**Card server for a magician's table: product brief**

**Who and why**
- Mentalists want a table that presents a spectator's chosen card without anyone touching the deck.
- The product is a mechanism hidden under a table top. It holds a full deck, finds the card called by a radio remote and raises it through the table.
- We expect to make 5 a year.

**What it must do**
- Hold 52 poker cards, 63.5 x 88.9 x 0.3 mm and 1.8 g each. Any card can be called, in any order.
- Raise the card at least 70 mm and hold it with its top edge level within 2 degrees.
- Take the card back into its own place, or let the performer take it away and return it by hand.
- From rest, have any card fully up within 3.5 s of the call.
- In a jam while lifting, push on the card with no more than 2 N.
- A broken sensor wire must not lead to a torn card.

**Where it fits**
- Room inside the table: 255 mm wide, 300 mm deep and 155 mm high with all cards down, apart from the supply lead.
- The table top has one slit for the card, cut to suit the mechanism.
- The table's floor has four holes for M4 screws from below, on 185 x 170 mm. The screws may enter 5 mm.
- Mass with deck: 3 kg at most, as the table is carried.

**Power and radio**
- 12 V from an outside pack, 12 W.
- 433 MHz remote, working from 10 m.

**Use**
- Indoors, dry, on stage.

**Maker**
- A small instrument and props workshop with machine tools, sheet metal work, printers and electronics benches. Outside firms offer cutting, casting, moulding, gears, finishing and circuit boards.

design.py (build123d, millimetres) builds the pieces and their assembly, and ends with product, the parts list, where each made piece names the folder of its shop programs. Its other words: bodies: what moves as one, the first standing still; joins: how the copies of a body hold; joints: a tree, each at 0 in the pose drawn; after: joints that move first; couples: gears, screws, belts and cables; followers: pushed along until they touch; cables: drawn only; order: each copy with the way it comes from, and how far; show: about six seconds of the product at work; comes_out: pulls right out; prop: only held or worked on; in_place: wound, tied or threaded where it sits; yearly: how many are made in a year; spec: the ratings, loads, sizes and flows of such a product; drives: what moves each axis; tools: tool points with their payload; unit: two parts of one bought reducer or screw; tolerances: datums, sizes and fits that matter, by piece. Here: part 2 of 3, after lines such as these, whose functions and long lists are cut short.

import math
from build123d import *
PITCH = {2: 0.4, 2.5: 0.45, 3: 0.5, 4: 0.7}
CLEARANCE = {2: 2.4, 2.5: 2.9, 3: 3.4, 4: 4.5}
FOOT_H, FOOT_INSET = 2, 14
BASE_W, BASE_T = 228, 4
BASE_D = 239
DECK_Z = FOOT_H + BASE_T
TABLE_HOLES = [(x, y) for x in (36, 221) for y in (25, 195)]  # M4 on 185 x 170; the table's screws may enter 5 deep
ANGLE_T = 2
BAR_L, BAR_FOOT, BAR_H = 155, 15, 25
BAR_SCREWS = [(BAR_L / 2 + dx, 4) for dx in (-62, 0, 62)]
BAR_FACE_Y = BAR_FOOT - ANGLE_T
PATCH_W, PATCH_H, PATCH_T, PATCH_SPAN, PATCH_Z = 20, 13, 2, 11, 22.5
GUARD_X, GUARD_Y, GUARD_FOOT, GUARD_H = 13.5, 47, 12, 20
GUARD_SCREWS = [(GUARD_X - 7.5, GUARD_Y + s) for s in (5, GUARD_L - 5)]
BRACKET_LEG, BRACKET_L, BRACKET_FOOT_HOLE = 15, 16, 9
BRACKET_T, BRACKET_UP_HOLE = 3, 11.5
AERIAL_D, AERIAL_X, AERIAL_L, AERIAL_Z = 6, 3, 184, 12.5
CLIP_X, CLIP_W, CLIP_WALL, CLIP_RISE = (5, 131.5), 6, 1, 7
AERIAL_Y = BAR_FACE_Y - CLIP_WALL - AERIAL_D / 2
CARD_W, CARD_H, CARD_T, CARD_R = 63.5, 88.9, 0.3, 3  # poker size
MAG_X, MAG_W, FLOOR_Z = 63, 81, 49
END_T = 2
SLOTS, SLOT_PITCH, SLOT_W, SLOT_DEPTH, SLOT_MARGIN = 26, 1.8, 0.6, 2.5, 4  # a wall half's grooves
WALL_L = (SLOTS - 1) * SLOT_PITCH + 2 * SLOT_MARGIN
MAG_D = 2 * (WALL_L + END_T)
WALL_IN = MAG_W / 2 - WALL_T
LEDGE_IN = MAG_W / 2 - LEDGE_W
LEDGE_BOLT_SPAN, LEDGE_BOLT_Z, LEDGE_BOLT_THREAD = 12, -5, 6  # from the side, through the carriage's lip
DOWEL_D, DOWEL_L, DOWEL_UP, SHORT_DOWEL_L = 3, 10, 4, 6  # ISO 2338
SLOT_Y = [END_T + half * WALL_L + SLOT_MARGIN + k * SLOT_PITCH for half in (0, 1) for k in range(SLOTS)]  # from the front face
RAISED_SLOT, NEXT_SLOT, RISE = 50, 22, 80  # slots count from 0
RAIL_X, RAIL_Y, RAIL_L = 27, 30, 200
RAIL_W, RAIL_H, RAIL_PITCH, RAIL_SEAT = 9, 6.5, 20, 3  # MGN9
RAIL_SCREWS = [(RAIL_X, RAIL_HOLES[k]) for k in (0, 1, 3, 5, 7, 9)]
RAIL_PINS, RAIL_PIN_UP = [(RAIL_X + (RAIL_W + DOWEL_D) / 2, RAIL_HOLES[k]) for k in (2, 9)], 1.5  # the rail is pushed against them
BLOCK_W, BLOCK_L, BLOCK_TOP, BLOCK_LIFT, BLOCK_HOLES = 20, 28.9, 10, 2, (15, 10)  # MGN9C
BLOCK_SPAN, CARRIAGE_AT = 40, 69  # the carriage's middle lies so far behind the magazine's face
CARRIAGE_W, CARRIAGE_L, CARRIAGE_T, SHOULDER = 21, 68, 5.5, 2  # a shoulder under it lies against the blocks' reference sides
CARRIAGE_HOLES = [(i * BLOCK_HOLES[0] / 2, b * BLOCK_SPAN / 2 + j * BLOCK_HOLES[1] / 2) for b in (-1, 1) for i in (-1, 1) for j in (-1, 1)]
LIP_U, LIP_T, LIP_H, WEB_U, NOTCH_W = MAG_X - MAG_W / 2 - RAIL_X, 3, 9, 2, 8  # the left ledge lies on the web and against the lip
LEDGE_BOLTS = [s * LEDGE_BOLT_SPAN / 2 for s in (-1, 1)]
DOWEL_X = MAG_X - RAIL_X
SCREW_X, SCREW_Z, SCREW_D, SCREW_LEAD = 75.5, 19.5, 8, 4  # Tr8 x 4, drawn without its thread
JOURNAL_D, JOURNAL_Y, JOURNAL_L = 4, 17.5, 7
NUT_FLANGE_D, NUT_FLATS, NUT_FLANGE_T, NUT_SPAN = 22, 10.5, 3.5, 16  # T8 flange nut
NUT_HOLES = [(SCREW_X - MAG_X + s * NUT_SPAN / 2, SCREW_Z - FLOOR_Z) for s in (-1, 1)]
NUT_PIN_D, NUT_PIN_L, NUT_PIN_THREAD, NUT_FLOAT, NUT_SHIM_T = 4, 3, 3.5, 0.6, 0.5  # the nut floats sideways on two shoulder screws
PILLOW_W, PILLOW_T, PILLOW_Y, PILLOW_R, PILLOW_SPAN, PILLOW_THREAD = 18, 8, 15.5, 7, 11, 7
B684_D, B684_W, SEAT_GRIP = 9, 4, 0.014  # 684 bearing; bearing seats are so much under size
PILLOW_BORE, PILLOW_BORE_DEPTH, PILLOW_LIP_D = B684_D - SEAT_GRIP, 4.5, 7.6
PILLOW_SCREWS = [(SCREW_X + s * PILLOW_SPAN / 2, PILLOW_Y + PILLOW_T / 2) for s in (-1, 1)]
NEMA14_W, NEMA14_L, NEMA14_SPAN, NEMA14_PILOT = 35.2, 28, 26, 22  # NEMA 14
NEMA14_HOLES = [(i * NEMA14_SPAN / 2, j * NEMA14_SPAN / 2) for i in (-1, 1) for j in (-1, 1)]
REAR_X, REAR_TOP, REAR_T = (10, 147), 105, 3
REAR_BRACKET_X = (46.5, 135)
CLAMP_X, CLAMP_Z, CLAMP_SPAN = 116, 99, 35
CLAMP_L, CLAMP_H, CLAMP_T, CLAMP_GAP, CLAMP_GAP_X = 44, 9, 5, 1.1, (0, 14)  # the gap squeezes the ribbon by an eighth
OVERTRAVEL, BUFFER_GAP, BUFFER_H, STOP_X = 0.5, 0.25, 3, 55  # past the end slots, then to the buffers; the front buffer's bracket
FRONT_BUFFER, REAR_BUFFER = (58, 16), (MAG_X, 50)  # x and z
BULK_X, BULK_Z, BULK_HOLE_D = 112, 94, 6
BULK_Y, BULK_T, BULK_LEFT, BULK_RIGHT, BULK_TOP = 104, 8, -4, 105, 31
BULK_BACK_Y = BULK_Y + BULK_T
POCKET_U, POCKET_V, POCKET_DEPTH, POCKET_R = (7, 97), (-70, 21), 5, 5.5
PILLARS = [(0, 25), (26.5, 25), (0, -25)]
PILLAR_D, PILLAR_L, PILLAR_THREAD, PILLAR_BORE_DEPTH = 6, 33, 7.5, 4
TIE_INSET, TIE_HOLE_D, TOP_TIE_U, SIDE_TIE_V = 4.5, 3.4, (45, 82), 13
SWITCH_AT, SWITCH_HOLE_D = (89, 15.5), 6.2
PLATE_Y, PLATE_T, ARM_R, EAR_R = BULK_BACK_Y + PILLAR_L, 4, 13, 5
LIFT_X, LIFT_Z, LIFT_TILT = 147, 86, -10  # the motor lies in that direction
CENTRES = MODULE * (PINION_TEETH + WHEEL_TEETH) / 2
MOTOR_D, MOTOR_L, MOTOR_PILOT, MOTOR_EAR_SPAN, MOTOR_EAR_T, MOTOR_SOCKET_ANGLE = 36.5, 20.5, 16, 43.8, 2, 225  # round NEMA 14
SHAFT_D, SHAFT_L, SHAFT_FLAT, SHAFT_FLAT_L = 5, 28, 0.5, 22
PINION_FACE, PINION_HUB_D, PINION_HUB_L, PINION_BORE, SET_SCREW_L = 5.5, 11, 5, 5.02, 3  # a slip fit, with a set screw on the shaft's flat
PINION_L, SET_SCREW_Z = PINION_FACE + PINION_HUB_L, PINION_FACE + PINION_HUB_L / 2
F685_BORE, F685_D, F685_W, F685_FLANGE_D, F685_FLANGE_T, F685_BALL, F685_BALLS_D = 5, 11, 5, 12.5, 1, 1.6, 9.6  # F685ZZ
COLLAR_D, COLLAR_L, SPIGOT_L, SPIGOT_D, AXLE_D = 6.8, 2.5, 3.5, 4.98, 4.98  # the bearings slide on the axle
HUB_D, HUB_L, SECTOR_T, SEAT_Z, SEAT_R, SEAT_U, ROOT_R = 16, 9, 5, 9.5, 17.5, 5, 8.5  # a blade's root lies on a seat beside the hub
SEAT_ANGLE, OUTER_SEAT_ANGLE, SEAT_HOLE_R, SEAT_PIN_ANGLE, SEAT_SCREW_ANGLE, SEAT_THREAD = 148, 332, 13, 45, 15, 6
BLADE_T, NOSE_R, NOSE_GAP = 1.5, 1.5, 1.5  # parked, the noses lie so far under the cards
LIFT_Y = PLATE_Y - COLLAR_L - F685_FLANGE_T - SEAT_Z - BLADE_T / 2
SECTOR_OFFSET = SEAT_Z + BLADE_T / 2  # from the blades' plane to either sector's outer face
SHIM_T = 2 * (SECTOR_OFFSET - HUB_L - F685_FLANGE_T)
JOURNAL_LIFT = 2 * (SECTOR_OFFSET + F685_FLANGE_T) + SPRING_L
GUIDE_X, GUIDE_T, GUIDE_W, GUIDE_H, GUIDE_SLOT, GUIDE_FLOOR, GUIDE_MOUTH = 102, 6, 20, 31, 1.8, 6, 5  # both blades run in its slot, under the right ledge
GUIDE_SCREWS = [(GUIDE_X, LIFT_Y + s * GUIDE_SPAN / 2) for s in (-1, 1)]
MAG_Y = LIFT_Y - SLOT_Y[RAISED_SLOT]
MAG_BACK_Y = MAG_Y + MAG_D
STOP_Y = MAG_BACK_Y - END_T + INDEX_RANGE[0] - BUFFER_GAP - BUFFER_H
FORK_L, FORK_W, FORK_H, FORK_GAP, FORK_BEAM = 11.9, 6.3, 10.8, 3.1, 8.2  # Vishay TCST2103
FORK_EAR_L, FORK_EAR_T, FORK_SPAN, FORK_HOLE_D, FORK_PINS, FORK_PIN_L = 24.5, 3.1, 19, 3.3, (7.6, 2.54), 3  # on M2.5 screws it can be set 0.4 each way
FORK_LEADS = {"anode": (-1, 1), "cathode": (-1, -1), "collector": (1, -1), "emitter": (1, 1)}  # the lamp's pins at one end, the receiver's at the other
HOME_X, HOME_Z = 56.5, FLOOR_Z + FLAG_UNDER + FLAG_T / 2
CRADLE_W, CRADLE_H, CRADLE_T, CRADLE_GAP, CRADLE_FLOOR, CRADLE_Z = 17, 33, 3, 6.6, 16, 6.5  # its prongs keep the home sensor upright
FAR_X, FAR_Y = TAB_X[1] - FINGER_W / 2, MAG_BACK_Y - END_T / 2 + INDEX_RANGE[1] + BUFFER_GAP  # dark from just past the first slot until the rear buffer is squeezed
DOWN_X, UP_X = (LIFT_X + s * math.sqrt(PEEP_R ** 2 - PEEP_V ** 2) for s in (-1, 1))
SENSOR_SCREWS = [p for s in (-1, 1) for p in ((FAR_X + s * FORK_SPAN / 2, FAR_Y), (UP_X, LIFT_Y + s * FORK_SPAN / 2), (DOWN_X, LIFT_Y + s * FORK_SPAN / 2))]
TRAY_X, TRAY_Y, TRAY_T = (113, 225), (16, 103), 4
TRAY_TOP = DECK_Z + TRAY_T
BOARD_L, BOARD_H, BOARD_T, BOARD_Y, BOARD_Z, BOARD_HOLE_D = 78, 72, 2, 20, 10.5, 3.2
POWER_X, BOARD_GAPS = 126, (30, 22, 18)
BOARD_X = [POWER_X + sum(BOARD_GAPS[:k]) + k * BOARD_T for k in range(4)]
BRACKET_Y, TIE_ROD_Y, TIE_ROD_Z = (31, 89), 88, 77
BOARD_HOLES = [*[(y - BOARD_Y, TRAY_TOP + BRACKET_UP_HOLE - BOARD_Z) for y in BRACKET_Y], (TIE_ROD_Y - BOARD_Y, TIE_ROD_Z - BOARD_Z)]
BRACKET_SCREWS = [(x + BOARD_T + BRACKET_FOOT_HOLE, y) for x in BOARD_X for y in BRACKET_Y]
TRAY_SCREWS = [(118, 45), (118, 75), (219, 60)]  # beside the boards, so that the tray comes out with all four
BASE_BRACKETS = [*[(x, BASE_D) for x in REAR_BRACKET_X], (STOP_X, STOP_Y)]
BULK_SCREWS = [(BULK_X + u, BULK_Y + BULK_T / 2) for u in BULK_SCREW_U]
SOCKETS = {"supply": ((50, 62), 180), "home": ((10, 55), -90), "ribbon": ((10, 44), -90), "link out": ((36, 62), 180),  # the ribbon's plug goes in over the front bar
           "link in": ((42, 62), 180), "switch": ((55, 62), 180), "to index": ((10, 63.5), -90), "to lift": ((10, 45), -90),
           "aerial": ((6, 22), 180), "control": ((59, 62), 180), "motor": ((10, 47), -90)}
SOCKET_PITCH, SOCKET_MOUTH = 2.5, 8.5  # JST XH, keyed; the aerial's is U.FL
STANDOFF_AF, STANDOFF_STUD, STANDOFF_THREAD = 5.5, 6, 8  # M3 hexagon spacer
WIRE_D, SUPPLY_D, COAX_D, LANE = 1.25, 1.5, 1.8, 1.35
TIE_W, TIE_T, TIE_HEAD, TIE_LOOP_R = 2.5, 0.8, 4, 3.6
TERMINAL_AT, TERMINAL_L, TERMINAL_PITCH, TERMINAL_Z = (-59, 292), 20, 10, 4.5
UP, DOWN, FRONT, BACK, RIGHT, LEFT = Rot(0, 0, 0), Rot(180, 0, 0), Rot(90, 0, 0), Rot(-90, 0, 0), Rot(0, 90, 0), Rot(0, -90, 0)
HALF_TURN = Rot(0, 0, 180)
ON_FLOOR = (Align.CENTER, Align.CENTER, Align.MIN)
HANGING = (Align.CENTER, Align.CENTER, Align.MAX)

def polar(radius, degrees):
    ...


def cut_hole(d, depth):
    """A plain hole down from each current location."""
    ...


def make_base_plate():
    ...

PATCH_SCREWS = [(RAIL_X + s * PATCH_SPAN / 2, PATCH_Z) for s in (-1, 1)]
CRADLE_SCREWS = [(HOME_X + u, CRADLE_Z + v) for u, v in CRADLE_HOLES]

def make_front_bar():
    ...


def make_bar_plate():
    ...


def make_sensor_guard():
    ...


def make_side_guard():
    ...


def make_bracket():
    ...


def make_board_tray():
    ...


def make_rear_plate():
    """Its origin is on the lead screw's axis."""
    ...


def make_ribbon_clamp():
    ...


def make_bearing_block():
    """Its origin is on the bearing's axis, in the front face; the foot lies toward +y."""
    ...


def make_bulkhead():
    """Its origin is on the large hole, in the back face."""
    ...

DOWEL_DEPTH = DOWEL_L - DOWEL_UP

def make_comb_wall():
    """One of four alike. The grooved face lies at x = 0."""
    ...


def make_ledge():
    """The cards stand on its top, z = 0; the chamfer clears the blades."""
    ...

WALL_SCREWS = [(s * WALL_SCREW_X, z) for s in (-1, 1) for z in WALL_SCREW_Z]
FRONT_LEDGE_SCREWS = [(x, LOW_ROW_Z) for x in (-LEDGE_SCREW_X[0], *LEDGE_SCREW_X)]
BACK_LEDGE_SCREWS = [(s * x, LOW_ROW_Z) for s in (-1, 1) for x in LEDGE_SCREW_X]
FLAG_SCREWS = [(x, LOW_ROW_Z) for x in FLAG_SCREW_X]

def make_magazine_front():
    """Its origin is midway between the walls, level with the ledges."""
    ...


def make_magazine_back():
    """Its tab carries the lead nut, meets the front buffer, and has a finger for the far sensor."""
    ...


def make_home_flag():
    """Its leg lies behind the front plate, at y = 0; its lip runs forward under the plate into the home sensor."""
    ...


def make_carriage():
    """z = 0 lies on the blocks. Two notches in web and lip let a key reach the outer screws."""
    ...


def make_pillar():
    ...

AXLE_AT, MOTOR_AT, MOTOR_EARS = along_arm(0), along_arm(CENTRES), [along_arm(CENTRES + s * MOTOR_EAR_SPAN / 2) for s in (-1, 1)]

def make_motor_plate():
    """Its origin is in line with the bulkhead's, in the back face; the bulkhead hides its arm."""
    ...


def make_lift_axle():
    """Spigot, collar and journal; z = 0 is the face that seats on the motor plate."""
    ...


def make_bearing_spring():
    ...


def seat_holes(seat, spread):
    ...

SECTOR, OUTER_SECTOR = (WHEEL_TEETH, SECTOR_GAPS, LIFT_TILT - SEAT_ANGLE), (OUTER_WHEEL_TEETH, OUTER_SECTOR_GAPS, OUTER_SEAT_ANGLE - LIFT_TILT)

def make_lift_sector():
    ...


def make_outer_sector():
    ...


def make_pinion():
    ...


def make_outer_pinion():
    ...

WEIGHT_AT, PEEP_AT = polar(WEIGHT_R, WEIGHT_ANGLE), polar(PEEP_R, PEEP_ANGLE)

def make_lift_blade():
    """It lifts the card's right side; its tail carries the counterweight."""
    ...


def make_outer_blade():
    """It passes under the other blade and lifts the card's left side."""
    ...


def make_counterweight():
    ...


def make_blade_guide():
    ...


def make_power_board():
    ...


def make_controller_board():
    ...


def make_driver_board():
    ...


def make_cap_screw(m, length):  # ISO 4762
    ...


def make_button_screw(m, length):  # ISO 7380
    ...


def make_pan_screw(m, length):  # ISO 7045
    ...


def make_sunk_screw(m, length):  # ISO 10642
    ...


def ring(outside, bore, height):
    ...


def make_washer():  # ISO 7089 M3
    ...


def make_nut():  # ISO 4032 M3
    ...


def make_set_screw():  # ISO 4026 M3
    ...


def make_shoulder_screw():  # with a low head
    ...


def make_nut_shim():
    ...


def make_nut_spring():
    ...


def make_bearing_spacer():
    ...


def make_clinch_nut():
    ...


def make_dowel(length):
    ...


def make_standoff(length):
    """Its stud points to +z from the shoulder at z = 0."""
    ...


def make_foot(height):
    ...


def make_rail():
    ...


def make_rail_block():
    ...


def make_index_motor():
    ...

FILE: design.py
def make_lead_screw():
    """The index motor's rotor shaft; z = 0 is the motor's face."""
    end = BASE_D + REAR_T - JOURNAL_Y
    with BuildPart() as part:
        with BuildSketch(Plane.XZ):
            Polygon((0, 3.05 - NEMA14_L), (SCREW_D / 2, 3.05 - NEMA14_L), (SCREW_D / 2, end - JOURNAL_L - 1), (SCREW_D / 2 - 1, end - JOURNAL_L), (JOURNAL_D / 2, end - JOURNAL_L),
                    (JOURNAL_D / 2, end - 0.4), (JOURNAL_D / 2 - 0.4, end), (0, end), align=None)
        revolve(axis=Axis.Z)
    return part.part


def make_lead_nut():
    """Flange half, spring and loose half of the anti-backlash nut."""
    with BuildPart() as part:
        with BuildSketch():
            Circle(NUT_FLANGE_D / 2)
            Rectangle(NUT_FLANGE_D, NUT_FLATS, mode=Mode.INTERSECT)
            with GridLocations(NUT_SPAN, 0, 2, 1):
                Circle(1.5, mode=Mode.SUBTRACT)
        extrude(amount=NUT_FLANGE_T)
        Cylinder(5.1, 25, align=ON_FLOOR)
        with Locations(*[(0, 0, 12.5 + 2.2 * k) for k in range(5)]):
            Cylinder(6, 0.9)
        with Locations((0, 0, 25)):
            Cylinder(6, 2, align=HANGING)
            cut_hole(SCREW_D + 0.06, 25)
    return part.part


def make_lift_motor():
    with BuildPart() as part:
        with BuildSketch():
            SlotCenterToCenter(MOTOR_EAR_SPAN, 7)
            with GridLocations(MOTOR_EAR_SPAN, 0, 2, 1):
                Circle(3.3 / 2, mode=Mode.SUBTRACT)
        extrude(amount=-MOTOR_EAR_T)
        Cylinder(MOTOR_D / 2, MOTOR_L, align=HANGING)
        chamfer(part.edges().sort_by(Axis.Z)[0], 0.8)
        Cylinder(MOTOR_PILOT / 2, 1.5, align=ON_FLOOR)
        with Locations(Rot(0, 0, MOTOR_SOCKET_ANGLE) * Pos(MOTOR_D / 2 - 1, 0, 4.5 - MOTOR_L)):
            Box(5, 9, 5, align=(Align.MIN, Align.CENTER, Align.CENTER))  # keyed socket
        with Locations((0, 0, 1.5)):
            cut_hole(SHAFT_D + 0.06, MOTOR_L - 0.5)
    return part.part


def make_lift_motor_shaft():
    with BuildPart() as part:
        with Locations((0, 0, 2.05 - MOTOR_L)):
            Cylinder(SHAFT_D / 2, MOTOR_L - 2.05 + SHAFT_L, align=ON_FLOOR)
        chamfer(part.edges().sort_by(Axis.Z)[-1], 0.3)
        with Locations((0, SHAFT_D / 2, SHAFT_L)):
            Box(SHAFT_D, 2 * SHAFT_FLAT, SHAFT_FLAT_L, align=HANGING, mode=Mode.SUBTRACT)
    return part.part


def make_screw_bearing_inner():  # 684
    return ring(5.6, JOURNAL_D, B684_W)


def make_screw_bearing_outer():  # 684
    return ring(B684_D, 5.66, B684_W)


def make_lift_bearing_inner():
    with BuildPart() as part:
        add(ring(6.9, F685_BORE, F685_W))
        with Locations((0, 0, (F685_W - F685_BALL) / 2)):
            add(ring(F685_BALLS_D, 6.9, F685_BALL))
    return part.part


def make_lift_bearing_outer():
    """The flange lies at z = 0; the shields stand back from the faces."""
    with BuildPart() as part:
        with BuildSketch(Plane.XZ):
            Polygon((3.48, 0.3), (4.7, 0.3), (4.7, 0), (F685_FLANGE_D / 2, 0), (F685_FLANGE_D / 2, F685_FLANGE_T), (F685_D / 2, F685_FLANGE_T),
                    (F685_D / 2, F685_W), (4.7, F685_W), (4.7, F685_W - 0.3), (3.48, F685_W - 0.3), align=None)
        revolve(axis=Axis.Z)
        with Locations((0, 0, F685_W / 2)):
            Cylinder(F685_BALLS_D / 2 + 0.03, F685_BALL + 0.06, mode=Mode.SUBTRACT)
    return part.part


# ---------------------------------------------------------------- bought: electrics and the deck
def make_fork_sensor():
    """Slotted optical switch: its beam runs along x, and its four pins, cut short, point down."""
    with BuildPart() as part:
        Box(FORK_L, FORK_W, FORK_H, align=ON_FLOOR)
        Box(FORK_GAP, FORK_W, FORK_H, align=ON_FLOOR, mode=Mode.SUBTRACT)
        with BuildSketch():
            SlotOverall(FORK_EAR_L, FORK_W)
            with GridLocations(FORK_SPAN, 0, 2, 1):
                Circle(FORK_HOLE_D / 2, mode=Mode.SUBTRACT)
        extrude(amount=FORK_EAR_T)
        with GridLocations(*FORK_PINS, 2, 2):
            Box(0.45, 0.45, FORK_PIN_L, align=HANGING)
    return part.part


def make_motor_switch():
    """Miniature toggle switch; z = 0 is the face under its nut."""
    with BuildPart() as part:
        with Locations((0, 0, -3)):
            Box(13, 8, 10, align=HANGING)
        with Locations((0, 0, -13)):
            Box(10, 0.8, 5.1, align=HANGING)
        with Locations((0, 0, -3)):
            Cylinder(3, 8, align=ON_FLOOR)
        with Locations((0, 0, 5)):
            Cone(1.35, 1.6, 8.3, align=ON_FLOOR)
        with Locations((0, 0, 13.2)):
            Sphere(1.6)
    return part.part


def make_switch_nut():
    with BuildPart() as part:
        with BuildSketch():
            RegularPolygon(4, 6, major_radius=False)
            Circle(3, mode=Mode.SUBTRACT)
        extrude(amount=1.6)
    return part.part


def make_aerial():
    with BuildPart() as part:
        Cylinder(AERIAL_D / 2, AERIAL_L, align=ON_FLOOR)
        fillet(part.edges().sort_by(Axis.Z)[0], 1.5)
    return part.part


def make_aerial_elbow():
    """Ferrule, coupling nut and elbow; the lead leaves toward +y."""
    with BuildPart() as part:
        Cylinder(2.6, 5, align=ON_FLOOR)
        with BuildSketch(Plane.XY.offset(0.5)):
            RegularPolygon(3, 6, major_radius=False)
        extrude(amount=3)
        with Locations((0, 0, 8)):
            Box(7, 7, 7)
        fillet(part.edges().filter_by(GeomType.LINE).filter_by(lambda e: e.length > 6.5), 1.5)
        with Locations(Pos(0, 0, 8) * BACK):
            Cylinder(2.2, 6.5, align=ON_FLOOR)
    return part.part


def make_aerial_clip():
    """Nylon P-clip, about the aerial's axis."""
    outer = AERIAL_D / 2 + CLIP_WALL
    with BuildPart() as part:
        with BuildSketch(Plane.YZ):
            Circle(outer)
            with Locations((outer, 0)):
                Rectangle(2 * CLIP_WALL, CLIP_RISE + 3, align=(Align.MAX, Align.MIN))
            Circle(AERIAL_D / 2, mode=Mode.SUBTRACT)
        extrude(amount=CLIP_W / 2, both=True)
        with Locations(Pos(0, outer, CLIP_RISE) * BACK):
            cut_hole(CLEARANCE[2.5], 2 * CLIP_WALL)
    return part.part


def make_card():
    with BuildPart() as part:
        with BuildSketch():
            RectangleRounded(CARD_W, CARD_H, CARD_R, align=(Align.CENTER, Align.MIN))
        extrude(amount=CARD_T / 2, both=True)
    return part.part


def make_edge_tie():
    """Through a hole in the bulkhead, round its edge at x = 0 and round the wires on its front, which is y = 0."""
    grip = TIE_INSET - 1.1
    with BuildPart() as part:
        with BuildSketch():
            for grow, mode in ((TIE_T, Mode.ADD), (0, Mode.SUBTRACT)):
                with Locations((-grip / 2, -BULK_T - grow)):
                    Rectangle(grip + 2 * grow, BULK_T + TIE_LOOP_R + grow, align=(Align.CENTER, Align.MIN), mode=mode)
                with Locations((-grip / 2, TIE_LOOP_R + TIE_T)):
                    Circle(TIE_LOOP_R + grow, mode=mode)
        extrude(amount=TIE_W / 2, both=True)
        with Locations((TIE_LOOP_R - grip / 2, TIE_LOOP_R + TIE_T)):
            Box(TIE_HEAD - 1, TIE_HEAD, TIE_HEAD, align=(Align.MIN, Align.CENTER, Align.CENTER))
    return part.part


def tie_loop(width, height):
    corner = 0.45 * min(width, height)
    with BuildPart() as part:
        with BuildSketch():
            RectangleRounded(width + 2 * TIE_T, height + 2 * TIE_T, corner + TIE_T)
            RectangleRounded(width, height, corner, mode=Mode.SUBTRACT)
        extrude(amount=TIE_W / 2, both=True)
        with Locations((width / 2 + 0.1, 0)):
            Box(TIE_HEAD, TIE_HEAD, TIE_HEAD + 0.5, align=(Align.MIN, Align.CENTER, Align.CENTER))
    return part.part


def make_ribbon_tie():
    return tie_loop(9 * LANE + 0.6, WIRE_D + 0.6)


def make_bundle_tie():
    return tie_loop(7.5, 9)


def make_supply_terminal():
    with BuildPart() as part:
        with Locations(*[(0, s * TERMINAL_PITCH / 2) for s in (-1, 1)]):
            Box(TERMINAL_L, 7.5, 2 * TERMINAL_Z, align=ON_FLOOR)
        fillet(part.edges().filter_by(Axis.X), 2)
        Box(8, TERMINAL_PITCH, TERMINAL_Z, align=ON_FLOOR)
        with GridLocations(10, TERMINAL_PITCH, 2, 2):
            Cylinder(3, 14, align=ON_FLOOR)
            with Locations((0, 0, 14)):
                cut_hole(4.2, 4)
        with Locations(*[Pos(i * TERMINAL_L / 2, j * TERMINAL_PITCH / 2, TERMINAL_Z) * way for i, way in ((-1, LEFT), (1, RIGHT)) for j in (-1, 1)]):
            cut_hole(3.4, 5)
    return part.part


# ---------------------------------------------------------------- places
def on_bulkhead(y, u=0, v=0):
    """A place sized from the bulkhead's large hole, at depth y."""
    return Pos(BULK_X + u, y, BULK_Z + v)


def on_lift(y, along=0):
    """A place so far from the lift axis toward the motor, at depth y; its z points to the front."""
    return Pos(LIFT_X, y, LIFT_Z) * FRONT * Rot(0, 0, LIFT_TILT) * Pos(along, 0)


def on_magazine(y, u=0, v=0):
    """A place sized from the middle of the ledges' top, y behind the magazine's face."""
    return Pos(MAG_X + u, MAG_Y + y, FLOOR_Z + v)


def on_board(k):
    return Plane((BOARD_X[k], BOARD_Y, BOARD_Z), (0, 1, 0), (1, 0, 0)).location


SENSOR_PLACES = [Plane((HOME_X, BAR_FOOT, HOME_Z), (0, 0, -1), (0, 1, 0)).location,  # index home, its lamp on top
                 Pos(FAR_X, FAR_Y, DECK_Z),  # index far end
                 Pos(UP_X, LIFT_Y, DECK_Z) * Rot(0, 0, 90),  # blades up
                 Pos(DOWN_X, LIFT_Y, DECK_Z) * Rot(0, 0, 90)]  # blades parked
SIDES = ((-1, HALF_TURN), (1, UP))
HALVES = (END_T + WALL_L / 2, MAG_D - END_T - WALL_L / 2)
CARRIAGE_Y, MOTOR_FACE_Y, PLATE_BACK_Y = MAG_Y + CARRIAGE_AT, BASE_D + REAR_T, PLATE_Y + PLATE_T
BLADE_PLACE = Pos(LIFT_X, LIFT_Y + BLADE_T / 2, LIFT_Z) * FRONT
SECTOR_PLACES = [on_lift(LIFT_Y - SECTOR_OFFSET) * DOWN, on_lift(LIFT_Y + SECTOR_OFFSET)]
SEATS = [(place * Pos(0, 0, SEAT_Z + BLADE_T), seat) for place, (_, _, seat) in zip(SECTOR_PLACES, (SECTOR, OUTER_SECTOR))]
BEARING_PLACES = [place * end for place in SECTOR_PLACES for end in (Pos(0, 0, -F685_FLANGE_T), Pos(0, 0, HUB_L + F685_FLANGE_T) * DOWN)]
SHAFT_END_Y = PLATE_BACK_Y - SHAFT_L  # the pinions stand hub to hub, the front one flush with it
SET_SCREW_PLACES = [on_lift(SHAFT_END_Y + y, CENTRES) * Pos(0, SHAFT_D / 2 - SHAFT_FLAT + SET_SCREW_L) * BACK for y in (SET_SCREW_Z, 2 * PINION_L - SET_SCREW_Z)]
SCREW_BEARING_PLACE = Pos(SCREW_X, PILLOW_Y + PILLOW_T - PILLOW_BORE_DEPTH, SCREW_Z) * BACK
AXLE_ENDS = [on_lift(PLATE_Y - COLLAR_L - JOURNAL_LIFT), on_lift(PLATE_BACK_Y) * DOWN]

EDGE_TIE_PLACES = [*[Plane((BULK_X + u, BULK_Y, BULK_Z + BULK_TOP), (0, 0, 1), (1, 0, 0)).location for u in TOP_TIE_U],
                   Plane((BULK_X + BULK_RIGHT, BULK_Y, BULK_Z + SIDE_TIE_V), (1, 0, 0), (0, 0, -1)).location]


# ---------------------------------------------------------------- cables
RED, ORANGE, YELLOW, GREEN, BLUE, BROWN, BLACK, WHITE = "#d0302a", "#e8862a", "#e6c35a", "#3f9b3a", "#2f56a8", "#6e4026", "#1c1c1e", "#eeeae0"
X, Y, Z = Vector(1, 0, 0), Vector(0, 1, 0), Vector(0, 0, 1)


def headings(points):
    """The direction of a smooth run at each of its points; a point may be given as a list, [place, direction]."""
    at = [Vector(p[0]) if isinstance(p, list) else Vector(p) for p in points]
    legs = [b - a for a, b in zip(at, at[1:])]
    ways = [legs[0], *[a / a.length ** 2 + b / b.length ** 2 for a, b in zip(legs, legs[1:])], legs[-1]]
    return [(a, (Vector(p[1]) if isinstance(p, list) else way).normalized()) for p, a, way in zip(points, at, ways)]


def wire(colour, points, d=WIRE_D):
    digits = lambda v, n: [round(c, n) for c in v]
    return {"d": d, "finish": f"{colour} plastic", "through": [["chassis", digits(at, 2), digits(way, 3)] for at, way in headings(points)]}


def lane(way, across, over=0):
    """One wire's points along a way of (centre, sideways) rows, so many lanes across it and over it."""
    out = []
    for (at, heading), (_, side) in zip(headings([centre for centre, _ in way]), way):
        up = heading.cross(side).normalized()
        out.append([at + up.cross(heading) * across * LANE + up * over * LANE, heading])
    return out


def tie_place(way, k):
    at, heading = headings([centre for centre, _ in way])[k]
    return Plane(at, heading.cross(way[k][1]).cross(heading), heading).location


def pin(board, socket, k, leaving=True):
    """The mouth of a socket's k-th way, and the direction in which its wire leaves or arrives."""
    (u, v), turn = SOCKETS[socket]
    along, out = polar(k * SOCKET_PITCH, turn), polar(1, turn - 90)
    at = Vector(BOARD_X[board] + BOARD_T + 3, BOARD_Y + u + along[0] + SOCKET_MOUTH * out[0], BOARD_Z + v + along[1] + SOCKET_MOUTH * out[1])
    return [at, Vector(0, *out) * (1 if leaving else -1)]


def sensor_pin(sensor, name, depth=FORK_PIN_L - 1):
    """A point on one of a sensor's four pins, so far under its body."""
    i, j = FORK_LEADS[name]
    return (SENSOR_PLACES[sensor] * Pos(i * FORK_PINS[0] / 2, j * FORK_PINS[1] / 2, -depth)).position


def sensor_lead(sensor, k):
    """Where a lead of a sensor on the base leaves its pin: lamp, common and collector. From the far row it leans inward, past the near pin."""
    place, side = SENSOR_PLACES[sensor], 1 if sensor == 2 else -1
    name = ("anode", "cathode" if side > 0 else "emitter", "collector")[k]
    i, j = FORK_LEADS[name]
    return [sensor_pin(sensor, name), place.y_axis.direction * side - place.x_axis.direction * (0 if j == side else i)]


RIBBON_X, RIBBON_Y = CLAMP_X + sum(CLAMP_GAP_X) / 2, MOTOR_FACE_Y + CLAMP_GAP / 2
RIBBON_WAY = [((158, 227, 14), Z), ((155, 243, 16), Z), ((141, 251, 27), X + Z), ((126, 247, 55), X), ([(RIBBON_X, RIBBON_Y, 85), Z], X), ([(RIBBON_X, RIBBON_Y, REAR_TOP - 1), Z], X),
              ([(RIBBON_X, BASE_D - 1, REAR_TOP + 4.3), Z * 0.2 - Y], X), ((RIBBON_X, 190, 119), X), ((RIBBON_X, 142, 126), X), ((RIBBON_X, 106, 126.8), X), ((RIBBON_X, 84, 121.5), X),
              ((RIBBON_X + 0.5, 62, 112), X), ((RIBBON_X + 2.5, 34, 96.5), X), ((RIBBON_X + 4, 16.5, 82), X)]
RIBBON_TIES = (11, 13)
LOOP_WAYS = {2: [((190, 9, 50), Z), ((206, 0, 48.5), Z), ((220, 3, 51), Z), ((227, 14, 56.5), Z), ((226.5, 30, 62), Z), ((222, 60, 68.5), Z), ((218.5, 88, 73), Z)],
             3: [([(207, 13.5, 51), -Y], Z), ([(214, 6.5, 51.5), X], Z), ([(221, 13.5, 53), Y + Z * 0.25], Z), ((221.3, 30, 58), Z), ((219.5, 60, 66), Z), ((216.8, 88, 72), Z)]}
EDGE_WAY = [([(215.3, 99.6, 92), Z], -Y), ([(215.3, 99.6, 111), Z], -Y), ((212, 99.6, 120.5), -Y), ((205, 101.5, 127), -Y - X), ((200, 110, 129.5), -X), ((194, 128, 126), -X)]
BUNDLE_WAY = [((176, 170, 118), -X), ((164.5, 200, 114), -X), ((159.5, 213, 112.5), -X)]
SPARE_WAY = [(209, 103, 127), (209, 112, 128), (212, 119, 116), (220, 120, 89), (228, 120, 68)]
TOP_WAY = [([(195, 99.6, 123.3), -X], Y), ([(156.5, 99.6, 123.3), -X], Y)]
MOTOR_COLOURS = {2: (BLUE, GREEN, YELLOW, ORANGE, RED, BROWN), 3: (BROWN, BLACK, RED, ORANGE, RED, YELLOW)}


def sensor_wires():
    """The ribbon carries the far, up and down sensors; the home sensor's lead crosses in front of the magazine."""
    into = lambda socket, way, x: [[(x, 15, pin(0, socket, way)[0].Z + 6.5), -Z], pin(0, socket, way, False)]
    out = []
    for k, (colour, name) in enumerate(((GREEN, "anode"), (WHITE, "emitter"), (BLUE, "collector"))):
        step = (k - 1) * LANE
        x, start = HOME_X + step, sensor_pin(0, name)
        aside = [[start + (LANE, 0, FORK_PINS[0]), Z]] if k else []  # the receiver's leads pass beside the lamp's pins
        out.append(wire(colour, [[start, Z], *aside, [(x, start.Y, 48), Z], [(x, 17, 60 - step), Z], [(x + 8, 17, 68.5 - step), X + Z * 0.13],
                                 [(125, 15, 75.5 - step), X + Z * 0.13], *into("home", k, 131)]))
    trench = lambda x, way, s: [(x + way * (9 - s), LIFT_Y + 2.8 + s / 2, 4.4), (x + way * (15.5 - s), LIFT_Y + 7 + s / 2, 8.6)]
    ways = {1: lambda s: [(FAR_X + 1 + s, FAR_Y - 7.5, 4.6), (FAR_X + 6 + s / 2, FAR_Y - 13.5 + s, 8.2), (126, 212 + s, 9), (148, 211 + s, 9.5)],
            2: lambda s: [*trench(UP_X, -1, s), (163 + s, 152, 8), (163 + s, 203, 14)],
            3: lambda s: [*trench(DOWN_X, 1, s), (135 - s, 156, 8), (153 - s, 204, 14)]}
    for n, colour in enumerate((BLUE, GREEN, YELLOW, YELLOW, ORANGE, ORANGE, RED, RED, BROWN)):
        sensor, k = 1 + n // 3, n % 3
        out.append(wire(colour, [sensor_lead(sensor, k), *ways[sensor]((k - 1) * LANE), *lane(RIBBON_WAY, n - 4), (129 + (n - 4) * 0.9, 12, 70), *into("ribbon", n, 130 + (n - 4) * 0.6)]))
    return out


def sensor_bridges():
    """Under each sensor a short wire joins cathode and emitter, so that one common lead serves both."""
    return [wire(BLACK, [sensor_pin(sensor, name, LANE / 2) for name in ("cathode", "emitter")]) for sensor in range(len(SENSOR_PLACES))]


def link_wires():
    return [wire(colour, [pin(0, "link out", k), (132.5, 58 - 2 * k, 99), (140.5, 61 - LANE * k, 107.5), (154, 61 - LANE * k, 105.5), (161.5, 61.5 - 2 * k, 95), pin(1, "link in", k, False)])
            for k, colour in enumerate((BLUE, BROWN, YELLOW, ORANGE, ORANGE, RED))]


def control_wires():
    """They climb between the controller and the first driver, and arch into the sockets on the drivers' top edges."""
    out = []
    for k, colour in enumerate((YELLOW, YELLOW, ORANGE, RED, BROWN)):
        for socket, board, x, arch in (("to index", 2, 177, 94), ("to lift", 3, 174.5, 99)):
            start, end = pin(1, socket, k), pin(board, "control", 4 - k, False)
            (_, _, z), (far, y, top) = start[0], end[0]
            out.append(wire(colour, [start, [((start[0].X + x) / 2, 14.5, z + 1), X], [(x, 21.5, z + 2), Y], (x, 48, z + 4), [(x, y, top + 7), Z], [((x + far) / 2, y, arch), X], [(far, y, top + 7), -Z], end]))
    return out


def motor_wires():
    """Two ribbons of six for motors with four leads. The lift's two spare wires are cut back, sleeved, and hang behind the bulkhead."""
    out = []
    for board, colours in MOTOR_COLOURS.items():
        for k, colour in enumerate(colours):
            across, over, step = k // 2 - 1, k % 2 - 1.5 + 2 * (board - 2), (k - 2.5) * LANE
            run = [pin(board, "motor", k), *lane(LOOP_WAYS[board], (2.5 - k) * 1.25), *lane(EDGE_WAY, across, over), *lane(BUNDLE_WAY[:2], across, over)]
            if board == 2:
                socket = Vector(SCREW_X + step, MOTOR_FACE_Y + NEMA14_L - 5, SCREW_Z + NEMA14_W / 2 + 5)
                run += [(153 + across * LANE, 240, 103 + over * LANE), (136, 260, 84 + step), (SCREW_X + 12 + step, 265, 64), [socket, -Z]]
            elif k in (1, 4):
                run[-5:] = [(x + step / 3, y, z) for x, y, z in SPARE_WAY]
            else:
                socket = on_lift(PLATE_BACK_Y + MOTOR_L - 4.5, CENTRES) * Rot(0, 0, MOTOR_SOCKET_ANGLE) * Pos(MOTOR_D / 2 + 4, step)
                run += [(164 + across * LANE, 211 + over * LANE, 106), (165 + step, 203, 86), (157 + step, 176, 62 - step), [socket.position, -socket.x_axis.direction]]
            out.append(wire(colour, run))
    return out


def supply_wires():
    out = []
    for k, (s, colour) in enumerate(((-1, RED), (1, BLACK))):
        y, step = TERMINAL_AT[1] + s * TERMINAL_PITCH / 2, s * SUPPLY_D / 2
        out.append(wire(colour, [[(TERMINAL_AT[0] + TERMINAL_L / 2 - 4, y, TERMINAL_Z), X], [(TERMINAL_AT[0] + TERMINAL_L / 2 + 1, y, TERMINAL_Z), X], (-29, 298 + step, 16), (-9, 297 + step, 25),
                                 (38, 278 + step, 78), (91, 255 + step, 109), (137, 246 + step, 110.5), *[[at, -way] for at, way in lane(BUNDLE_WAY, s * 0.55, 2.5)[::-1]],
                                 (198 + step, 128, 128), (206.5 + step, 111, 127.5), (205 + step, 102, 126), *lane(TOP_WAY, s * 0.6, -0.6), (143 + step, 84, 117), (134, 71 - 2 * k, 103),
                                 pin(0, "supply", k, False)], SUPPLY_D))
        out.append(wire(colour, [[(TERMINAL_AT[0] - TERMINAL_L / 2 + 4, y, TERMINAL_Z), -X], [(TERMINAL_AT[0] - TERMINAL_L / 2 - 2, y, TERMINAL_Z), -X], [(-132, y + 4, 1), -X]], SUPPLY_D))
    for k, (s, colour) in enumerate(((-1, YELLOW), (1, RED))):
        lug = Vector(BULK_X + SWITCH_AT[0] + 2.35 + s * 2.35, BULK_BACK_Y - POCKET_DEPTH - 18.1, BULK_Z + SWITCH_AT[1])
        out.append(wire(colour, [[lug, -Y], [lug + (0.5, -7, 7), Z], (lug.X + 1.5, 89, 123.5), (202.5 + s, 97 + s, 123.5), *lane(TOP_WAY, s * 0.6, 0.6), (147.5 + s, 95, 114), (157.5 + s, 83, 101),
                                 pin(1, "switch", k, False)], SUPPLY_D))
    return out


def aerial_lead():
    stub, socket = AERIAL_X + AERIAL_L + 8, Vector(BOARD_X[1] + BOARD_T + 2.5, BOARD_Y + SOCKETS["aerial"][0][0], BOARD_Z + SOCKETS["aerial"][0][1])
    return wire(BLACK, [[(stub, AERIAL_Y + 6.5, AERIAL_Z), Y], [(stub - 0.5, 23.5, 20.5), Z], (190, 19, 29), (181, 17, 31), (172, 23.5, 31.5), [socket, -X]], COAX_D)


if __name__ == "__main__":
    bracket, ledge, wall, card, driver_board = make_bracket(), make_ledge(), make_comb_wall(), make_card(), make_driver_board()
    pillar, foot, dowel, washer, sensor, clip, rail_block = make_pillar(), make_foot(FOOT_H), make_dowel(DOWEL_L), make_washer(), make_fork_sensor(), make_aerial_clip(), make_rail_block()
    inner_ring, outer_ring, edge_tie, ribbon_tie = make_lift_bearing_inner(), make_lift_bearing_outer(), make_edge_tie(), make_ribbon_tie()
    buffer, short_dowel, clinch_nut, set_screw = make_foot(BUFFER_H), make_dowel(SHORT_DOWEL_L), make_clinch_nut(), make_set_screw()
    shoulder_screw, nut_shim, nut_spring = make_shoulder_screw(), make_nut_shim(), make_nut_spring()
    cap_2x4, cap_2x5, cap_25x6 = make_cap_screw(2, 4), make_cap_screw(2, 5), make_cap_screw(2.5, 6)
    cap_3x6, cap_3x8, cap_3x10 = (make_cap_screw(3, length) for length in (6, 8, 10))
    button_25x5, button_25x6, button_25x8 = (make_button_screw(2.5, length) for length in (5, 6, 8))
    button_3x5, button_3x6, button_3x8, button_3x10 = (make_button_screw(3, length) for length in (5, 6, 8, 10))
    pan_2x4, pan_25x8, pan_3x6, pan_3x8 = make_pan_screw(2, 4), make_pan_screw(2.5, 8), make_pan_screw(3, 6), make_pan_screw(3, 8)
    sunk_3x6, sunk_3x10, sunk_4x12 = make_sunk_screw(3, 6), make_sunk_screw(3, 10), make_sunk_screw(4, 12)
    assembly = Compound(children=[
        Pos(0, 0, FOOT_H) * make_base_plate(),  # Base plate-1
        *[Pos(x, y, FOOT_H) * foot for x in (FOOT_INSET, BASE_W - FOOT_INSET) for y in (FOOT_INSET, BASE_D - FOOT_INSET)],  # Foot
        *[Pos(*p, FOOT_H) * DOWN * clinch_nut for p in TABLE_HOLES],  # Table nut
        Pos(BAR_L, BAR_FOOT, DECK_Z) * HALF_TURN * make_front_bar(),  # Front bar-1
        *[Pos(*p, DECK_Z + ANGLE_T) * button_3x6 for p in BAR_SCREWS],  # Bar screw
        Pos(RAIL_X, BAR_FACE_Y, PATCH_Z) * FRONT * make_bar_plate(),  # Bar plate-1
        *[Pos(x, BAR_FOOT, z) * BACK * cap_2x4 for x, z in PATCH_SCREWS],  # Bar plate screw
        Pos(HOME_X, BAR_FOOT + CRADLE_T, CRADLE_Z) * FRONT * make_sensor_guard(),  # Sensor guard-1
        *[Pos(x, BAR_FOOT + CRADLE_T, z) * BACK * cap_2x5 for x, z in CRADLE_SCREWS],  # Sensor guard screw
        Pos(AERIAL_X, AERIAL_Y, AERIAL_Z) * RIGHT * make_aerial(),  # Aerial-1
        Pos(AERIAL_X + AERIAL_L, AERIAL_Y, AERIAL_Z) * RIGHT * make_aerial_elbow(),  # Aerial elbow-1
        *[Pos(x, AERIAL_Y, AERIAL_Z) * clip for x in CLIP_X],  # Aerial clip
        *[Pos(x, BAR_FACE_Y - 2 * CLIP_WALL, AERIAL_Z + CLIP_RISE) * FRONT * pan_2x4 for x in CLIP_X],  # Clip screw
        Pos(GUARD_X, GUARD_Y, DECK_Z) * Rot(0, 0, 90) * make_side_guard(),  # Side guard-1
        *[Pos(*p, DECK_Z + ANGLE_T) * button_3x6 for p in GUARD_SCREWS],  # Angle screw
        *[Pos(x, y - BRACKET_FOOT_HOLE, DECK_Z + BRACKET_T) * button_3x6 for x, y in BASE_BRACKETS],  # Angle screw
        on_bulkhead(BULK_BACK_Y) * FRONT * make_bulkhead(),  # Bulkhead-1
        *[Pos(*p, FOOT_H) * DOWN * sunk_4x12 for p in BULK_SCREWS],  # Bulkhead screw
        on_bulkhead(BULK_BACK_Y - POCKET_DEPTH, *SWITCH_AT) * BACK * make_motor_switch(),  # Motor switch-1
        on_bulkhead(BULK_BACK_Y - POCKET_DEPTH, *SWITCH_AT) * BACK * make_switch_nut(),  # Switch nut-1
        Pos(TRAY_X[0], TRAY_Y[0], DECK_Z) * make_board_tray(),  # Board tray-1
        *[Pos(x + BOARD_T, y, TRAY_TOP) * Rot(0, 0, -90) * bracket for x in BOARD_X for y in BRACKET_Y],  # Bracket
        *[Pos(*p, DECK_Z) * HALF_TURN * bracket for p in BASE_BRACKETS],  # Bracket
        *[Pos(*p, TRAY_TOP + BRACKET_T) * pan_3x6 for p in BRACKET_SCREWS],  # Bracket screw

        *[Pos(*p, TRAY_TOP) * button_3x8 for p in TRAY_SCREWS],  # Tray screw
        on_board(0) * make_power_board(),  # Power board-1
        on_board(1) * make_controller_board(),  # Controller board-1
        *[on_board(k) * driver_board for k in (2, 3)],  # Driver board
        *[on_board(k) * Pos(*p) * DOWN * button_3x5 for k in range(4) for p in BOARD_HOLES[:2]],  # Board screw
        on_board(0) * Pos(*BOARD_HOLES[2]) * DOWN * button_3x5,  # Board screw-9
        on_board(1) * Pos(*BOARD_HOLES[2]) * make_standoff(BOARD_GAPS[0]),  # Long spacer-1
        on_board(2) * Pos(*BOARD_HOLES[2]) * make_standoff(BOARD_GAPS[1]),  # Middle spacer-1
        on_board(3) * Pos(*BOARD_HOLES[2]) * make_standoff(BOARD_GAPS[2]),  # Short spacer-1
        on_board(3) * Pos(*BOARD_HOLES[2], BOARD_T) * make_nut(),  # Spacer nut-1
        Pos(SCREW_X, MOTOR_FACE_Y, SCREW_Z) * FRONT * make_rear_plate(),  # Rear plate-1
        *[Pos(x, MOTOR_FACE_Y, DECK_Z + BRACKET_UP_HOLE) * BACK * button_3x6 for x in REAR_BRACKET_X],  # Rear plate screw
        Pos(CLAMP_X, MOTOR_FACE_Y + CLAMP_T, CLAMP_Z) * FRONT * make_ribbon_clamp(),  # Ribbon clamp-1
        *[Pos(CLAMP_X + s * CLAMP_SPAN / 2, BASE_D, CLAMP_Z) * FRONT * button_3x8 for s in (-1, 1)],  # Clamp screw
        Pos(REAR_BUFFER[0], BASE_D, REAR_BUFFER[1]) * BACK * buffer,  # Rear buffer-1
        Pos(FRONT_BUFFER[0], STOP_Y, FRONT_BUFFER[1]) * FRONT * buffer,  # Front buffer-1
        Pos(SCREW_X, MOTOR_FACE_Y, SCREW_Z) * FRONT * make_index_motor(),  # Index motor-1
        *[Pos(SCREW_X + u, BASE_D, SCREW_Z + v) * FRONT * sunk_3x6 for u, v in NEMA14_HOLES],  # Index motor screw with thread lock
        Pos(SCREW_X, MOTOR_FACE_Y, SCREW_Z) * FRONT * make_lead_screw(),  # Lead screw-1
        Pos(SCREW_X, MAG_BACK_Y - END_T, SCREW_Z) * FRONT * make_lead_nut(),  # Lead nut-1
        *[on_magazine(MAG_D, *p) * BACK * nut_shim for p in NUT_HOLES],  # Nut shim
        *[on_magazine(MAG_D + NUT_SHIM_T, *p) * BACK * nut_spring for p in NUT_HOLES],  # Nut spring washer
        *[on_magazine(MAG_D - END_T + NUT_PIN_L, *p) * BACK * shoulder_screw for p in NUT_HOLES],  # Nut screw with thread lock
        Pos(SCREW_X, PILLOW_Y, SCREW_Z) * BACK * make_bearing_block(),  # Bearing block-1
        *[Pos(*p, FOOT_H) * DOWN * sunk_3x10 for p in PILLOW_SCREWS],  # Bearing block screw
        SCREW_BEARING_PLACE * make_screw_bearing_inner(),  # Screw bearing inner-1
        SCREW_BEARING_PLACE * make_screw_bearing_outer(),  # Screw bearing outer-1
        Pos(RAIL_X, RAIL_Y, DECK_Z) * make_rail(),  # Rail-1
        *[Pos(*p, DECK_Z + RAIL_PIN_UP - SHORT_DOWEL_L) * short_dowel for p in RAIL_PINS],  # Rail dowel
        *[Pos(*p, DECK_Z + RAIL_SEAT) * cap_3x6 for p in RAIL_SCREWS],  # Rail screw
        *[Pos(RAIL_X, CARRIAGE_Y + s * BLOCK_SPAN / 2, DECK_Z) * rail_block for s in (-1, 1)],  # Rail block
        Pos(RAIL_X, CARRIAGE_Y, DECK_Z + BLOCK_TOP) * make_carriage(),  # Carriage-1
        *[Pos(RAIL_X + u, CARRIAGE_Y + v, DECK_Z + BLOCK_TOP + CARRIAGE_T) * cap_3x8 for u, v in CARRIAGE_HOLES],  # Carriage screw
        *[on_magazine(MAG_D / 2, s * LEDGE_IN) * turn * ledge for s, turn in SIDES],  # Ledge
        *[Pos(RAIL_X + LIP_U - LIP_T, CARRIAGE_Y + v, FLOOR_Z + LEDGE_BOLT_Z) * LEFT * button_3x8 for v in LEDGE_BOLTS],  # Ledge bolt
        *[on_magazine(y, s * DOWEL_X, -DOWEL_DEPTH) * dowel for s, _ in SIDES for y in HALVES],  # Dowel
        *[on_magazine(y, s * WALL_IN) * turn * wall for s, turn in SIDES for y in HALVES],  # Comb wall
        on_magazine(END_T) * FRONT * make_magazine_front(),  # Magazine front-1
        *[on_magazine(0, *p) * FRONT * pan_3x8 for p in WALL_SCREWS],  # Front wall screw
        *[on_magazine(0, *p) * FRONT * pan_25x8 for p in FRONT_LEDGE_SCREWS],  # Front ledge screw
        on_magazine(END_T) * make_home_flag(),  # Home flag-1
        *[on_magazine(0, *p) * FRONT * pan_2x4 for p in FLAG_SCREWS],  # Flag screw
        on_magazine(MAG_D) * FRONT * make_magazine_back(),  # Magazine back-1
        *[on_magazine(MAG_D, *p) * BACK * button_3x8 for p in WALL_SCREWS],  # Back wall screw
        *[on_magazine(MAG_D, *p) * BACK * button_25x8 for p in BACK_LEDGE_SCREWS],  # Back ledge screw
        *[on_bulkhead(PLATE_Y, *p) * FRONT * pillar for p in PILLARS],  # Pillar
        *[on_bulkhead(BULK_Y + PILLAR_BORE_DEPTH, *p) * FRONT * cap_3x10 for p in PILLARS],  # Pillar screw
        *[on_bulkhead(PLATE_BACK_Y, *p) * BACK * cap_3x10 for p in PILLARS],  # Pillar screw
        on_bulkhead(PLATE_BACK_Y) * FRONT * make_motor_plate(),  # Motor plate-1
        on_lift(PLATE_BACK_Y, CENTRES) * make_lift_motor(),  # Lift motor-1
        on_lift(PLATE_BACK_Y, CENTRES) * make_lift_motor_shaft(),  # Lift motor shaft-1
        *[on_bulkhead(PLATE_BACK_Y + MOTOR_EAR_T, *p) * BACK * cap_3x6 for p in MOTOR_EARS],  # Lift motor screw with thread lock
        on_lift(SHAFT_END_Y, CENTRES) * DOWN * make_pinion(),  # Pinion-1
        on_lift(SHAFT_END_Y + 2 * PINION_L, CENTRES) * make_outer_pinion(),  # Outer pinion-1
        *[place * set_screw for place in SET_SCREW_PLACES],  # Set screw with thread lock
        on_lift(PLATE_Y) * make_lift_axle(),  # Lift axle-1
        *[place * washer for place in AXLE_ENDS],  # Axle washer
        *[place * Pos(0, 0, 0.5) * cap_3x6 for place in AXLE_ENDS],  # Axle screw
        *[place * inner_ring for place in BEARING_PLACES],  # Lift bearing inner
        *[place * outer_ring for place in BEARING_PLACES],  # Lift bearing outer
        on_lift(LIFT_Y + SHIM_T / 2) * make_bearing_spacer(),  # Bearing spacer-1
        on_lift(LIFT_Y - SECTOR_OFFSET - F685_FLANGE_T) * make_bearing_spring(),  # Bearing spring-1
        SECTOR_PLACES[0] * make_lift_sector(),  # Lift sector-1
        SECTOR_PLACES[1] * make_outer_sector(),  # Outer sector-1
        BLADE_PLACE * make_lift_blade(),  # Lift blade-1
        BLADE_PLACE * make_outer_blade(),  # Outer blade-1
        *[place * Pos(*p, -SHORT_DOWEL_L) * short_dowel for place, seat in SEATS for p in seat_holes(seat, SEAT_PIN_ANGLE)],  # Blade dowel
        *[place * Pos(*p) * cap_25x6 for place, seat in SEATS for p in seat_holes(seat, SEAT_SCREW_ANGLE)],  # Blade screw with thread lock
        BLADE_PLACE * Pos(*WEIGHT_AT, BLADE_T) * make_counterweight(),  # Counterweight-1
        BLADE_PLACE * Pos(*WEIGHT_AT) * DOWN * cap_3x6,  # Weight screw with thread lock-1
        Plane((GUIDE_X - GUIDE_T / 2, LIFT_Y, DECK_Z), (0, 1, 0), (1, 0, 0)).location * make_blade_guide(),  # Blade guide-1
        *[Pos(*p, FOOT_H) * DOWN * button_3x10 for p in GUIDE_SCREWS],  # Guide screw
        *[place * sensor for place in SENSOR_PLACES],  # Optical sensor
        SENSOR_PLACES[0] * Pos(FORK_SPAN / 2, 0, FORK_EAR_T) * button_25x5,  # Home sensor screw-1
        *[Pos(*p, DECK_Z + FORK_EAR_T) * button_25x6 for p in SENSOR_SCREWS],  # Sensor screw
        *[place * edge_tie for place in EDGE_TIE_PLACES],  # Edge tie
        *[tie_place(RIBBON_WAY, k) * ribbon_tie for k in RIBBON_TIES],  # Ribbon tie
        tie_place(BUNDLE_WAY, 1) * make_bundle_tie(),  # Bundle tie-1
        Pos(*TERMINAL_AT) * make_supply_terminal(),  # Supply terminal-1
        on_magazine(SLOT_Y[RAISED_SLOT], 0, RISE) * FRONT * card,  # Called card-1
        on_magazine(SLOT_Y[NEXT_SLOT]) * FRONT * card,  # Called card-2
        *[on_magazine(y) * FRONT * card for k, y in enumerate(SLOT_Y) if k not in (RAISED_SLOT, NEXT_SLOT)],  # Card
    ])


# ---------------------------------------------------------------- product
def copies(name, last, first=1):
    return [f"{name}-{k}" for k in range(first, last + 1)]


def made(name, material, finish):
    return {name: {"folder": name.lower().replace(" ", "_"), "material": material, "finish": finish}}


def thread(male, d, start, end):
    return {"male": male, "d": d, "pitch": PITCH[d], "from": list(start), "to": list(end)}


def standoff(length):
    return {"bought": f"hexagon spacer M3 x {length}, male and female", "finish": "nickel", "material": "brass", "grams": round(0.2 * length, 1),
            "threads": [thread(True, 3, (0, 0, 0), (0, 0, STANDOFF_STUD)), thread(False, 3, (0, 0, -length), (0, 0, STANDOFF_THREAD - length))]}


def dowel_fits(seat, z):
    """Both dowel holes are held to close positions, so that a blade drops over its sector's pair."""
    return {"general": "ISO 2768-mK", "features": [{"at": [*p, z], "size": "H7", "position": 0.04} for p in seat_holes(seat, SEAT_PIN_ANGLE)]}


def put(names, way=None, travel=None):
    return {"put": [names] if isinstance(names, str) else names, **({"from": way, "travel": travel} if way else {})}


def bearing(k):
    return [f"Lift bearing outer-{k}", f"Lift bearing inner-{k}"]


ABOVE, BELOW, AHEAD, BEHIND, FROM_LEFT, FROM_RIGHT = [0, 0, 1], [0, 0, -1], [0, -1, 0], [0, 1, 0], [-1, 0, 0], [1, 0, 0]
AL_PLATE, AL_ANGLE = "aluminium 6061-T6", "aluminium 6063-T6"
INDEX_UNIT = "NEMA 14 bipolar stepper motor 0.125 N m 1 A 3.5 ohm 3.5 mH with lead screw Tr8x4, its end turned to 4, and anti-backlash nut"
LIFT_UNIT = "round NEMA 14 bipolar stepper motor 36 x 20, 0.1 N m 0.6 A, shaft 5 x 28 with a flat"
RAIL_UNIT = "MGN9 profile rail 200 with two MGN9C blocks"
LIFT_BEARING = "flanged ball bearing F685ZZ 5 x 11 x 5"
AERIAL_UNIT = "whip aerial 433 MHz with elbow and coaxial lead"
SCREWS = {"Bar screw": "ISO7380 M3x6", "Bar plate screw": "ISO4762 M2x4", "Sensor guard screw": "ISO4762 M2x5", "Clip screw": "ISO7045 M2x4",
          "Angle screw": "ISO7380 M3x6", "Bulkhead screw": "ISO10642 M4x12", "Tray screw": "ISO7380 M3x8", "Bracket screw": "ISO7045 M3x6", "Board screw": "ISO7380 M3x5",
          "Rear plate screw": "ISO7380 M3x6", "Clamp screw": "ISO7380 M3x8", "Index motor screw with thread lock": "ISO10642 M3x6",
          "Bearing block screw": "ISO10642 M3x10", "Rail screw": "ISO4762 M3x6", "Carriage screw": "ISO4762 M3x8", "Ledge bolt": "ISO7380 M3x8",
          "Front wall screw": "ISO7045 M3x8", "Front ledge screw": "ISO7045 M2.5x8", "Flag screw": "ISO7045 M2x4", "Back wall screw": "ISO7380 M3x8",
          "Back ledge screw": "ISO7380 M2.5x8", "Pillar screw": "ISO4762 M3x10", "Lift motor screw with thread lock": "ISO4762 M3x6", "Axle screw": "ISO4762 M3x6",
          "Blade screw with thread lock": "ISO4762 M2.5x6", "Weight screw with thread lock": "ISO4762 M3x6", "Set screw with thread lock": "ISO4026 M3x3",
          "Guide screw": "ISO7380 M3x10", "Sensor screw": "ISO7380 M2.5x6", "Home sensor screw": "ISO7380 M2.5x5"}
BLACK_SCREWS = ("Bar screw", "Tray screw", "Clip screw", "Clamp screw", "Pillar screw")
PLAYING_CARD = {"bought": "playing card, poker size 63.5 x 88.9", "finish": "#f6ede2 plastic", "material": "card", "grams": 1.8}
DECK = copies("Card", 2 * SLOTS - 2)
BOARDS = ["Power board-1", "Controller board-1", *copies("Driver board", 2)]
SPACERS = ["Long spacer-1", "Middle spacer-1", "Short spacer-1"]
NEXT_INDEX = SLOT_Y[RAISED_SLOT] - SLOT_Y[NEXT_SLOT]

product = {
    "name": "Card server for a magician's table",
    "yearly": 5,
    "pieces": {
        **made("Base plate", AL_PLATE, "aluminium"), **made("Front bar", AL_ANGLE, "aluminium"), **made("Bar plate", AL_PLATE, "aluminium"),
        **made("Sensor guard", "acetal (POM)", "white plastic"), **made("Side guard", AL_ANGLE, "aluminium"), **made("Bulkhead", AL_PLATE, "aluminium"),
        **made("Board tray", AL_PLATE, "black anodised aluminium"), **made("Bracket", AL_ANGLE, "aluminium"), **made("Rear plate", AL_PLATE, "aluminium"),
        **made("Ribbon clamp", AL_PLATE, "aluminium"), **made("Bearing block", AL_PLATE, "black anodised aluminium"),
        **made("Carriage", AL_PLATE, "black anodised aluminium"), **made("Ledge", AL_PLATE, "aluminium"), **made("Comb wall", AL_PLATE, "clear anodised aluminium"),
        **made("Magazine front", AL_PLATE, "aluminium"), **made("Magazine back", AL_PLATE, "aluminium"), **made("Home flag", "aluminium 5052-H32", "aluminium"),
        **made("Pillar", "stainless steel 303", "stainless steel"), **made("Motor plate", AL_PLATE, "aluminium"),
        **made("Pinion", "brass C360", "brass"), **made("Outer pinion", "brass C360", "brass"), **made("Counterweight", "brass C360", "brass"),
        **made("Lift axle", "stainless steel 303", "stainless steel"), **made("Bearing spring", "stainless steel 304", "stainless steel"),
        **made("Lift sector", "aluminium 7075-T6", "aluminium"), **made("Outer sector", "aluminium 7075-T6", "aluminium"),
        **made("Lift blade", "stainless steel 304", "stainless steel"), **made("Outer blade", "stainless steel 304", "stainless steel"),
        **made("Blade guide", "acetal (POM)", "black plastic"),
        **made("Power board", "FR4", "black plastic"), **made("Controller board", "FR4", "black plastic"), **made("Driver board", "FR4", "black plastic"),
        **{name: {"bought": size, "finish": "blackened steel" if name in BLACK_SCREWS else "stainless steel"} for name, size in SCREWS.items()},
        "Foot": {"bought": "FOOT 10x2"},
        "Rear buffer": {"bought": "FOOT 10x3"},
        "Front buffer": {"bought": "FOOT 10x3"},
        "Table nut": {"bought": "CLINCH M4"},
        "Dowel": {"bought": "ISO2338 3x10"},
        "Rail dowel": {"bought": "ISO2338 3x6"},
        "Blade dowel": {"bought": "ISO2338 3x6"},
        "Bearing spacer": {"bought": "inner ring shim 5 x 6.8 x 0.5", "finish": "stainless steel", "material": "stainless steel", "grams": 0.06},
        "Nut shim": {"bought": "shim washer 4 x 7 x 0.5", "finish": "stainless steel", "material": "stainless steel", "grams": 0.1},
        "Nut spring washer": {"bought": "curved spring washer 4.2 x 7 x 0.25, free height 0.7, 20 N at 0.5", "finish": "stainless steel", "material": "stainless steel", "grams": 0.1},
        "Nut screw with thread lock": {"bought": "low head shoulder screw 4 x 3, M3", "finish": "stainless steel", "material": "stainless steel", "grams": 0.9,
                                       "threads": [thread(True, 3, (0, 0, -NUT_PIN_L), (0, 0, -NUT_PIN_L - NUT_PIN_THREAD))]},
        "Axle washer": {"bought": "ISO7089 M3"},
        "Spacer nut": {"bought": "ISO4032 M3"},
        "Long spacer": standoff(BOARD_GAPS[0]), "Middle spacer": standoff(BOARD_GAPS[1]), "Short spacer": standoff(BOARD_GAPS[2]),
        "Aerial": {"bought": AERIAL_UNIT, "finish": "black plastic", "material": "ABS", "grams": 9},
        "Aerial elbow": {"bought": AERIAL_UNIT, "finish": "nickel", "material": "brass", "grams": 4},
        "Aerial clip": {"bought": "nylon P-clip 6", "finish": "white plastic", "material": "PA6", "grams": 0.3},
        "Motor switch": {"bought": "miniature toggle switch 28 V 5 A, M6 x 0.75 bush", "finish": "black plastic", "material": "PA6", "grams": 4,
                         "threads": [{"male": True, "d": 6, "pitch": 0.75, "from": [0, 0, -3], "to": [0, 0, 5]}]},
        "Switch nut": {"bought": "panel nut M6 x 0.75", "finish": "nickel", "material": "brass", "grams": 0.4, "threads": [{"male": False, "d": 6, "pitch": 0.75, "from": [0, 0, 0], "to": [0, 0, 1.6]}]},
        **{name: {"bought": "nylon cable tie 2.5 x 100", "finish": "white plastic", "material": "PA6", "grams": 0.2} for name in ("Edge tie", "Ribbon tie", "Bundle tie")},
        "Supply terminal": {"bought": "two-way screw terminal block 10 A", "finish": "white plastic", "material": "PA6", "grams": 5},
        "Optical sensor": {"bought": "slotted optical switch Vishay TCST2103, 3.1 slot, lamp at 17 mA", "finish": "black plastic", "material": "PC", "grams": 1.5},
        "Index motor": {"bought": INDEX_UNIT, "finish": "blackened steel", "material": "steel", "grams": 105, "threads": [thread(False, 3, (*p, 0), (*p, -4)) for p in NEMA14_HOLES]},
        "Lead screw": {"bought": INDEX_UNIT, "finish": "stainless steel", "material": "stainless steel", "grams": 85},
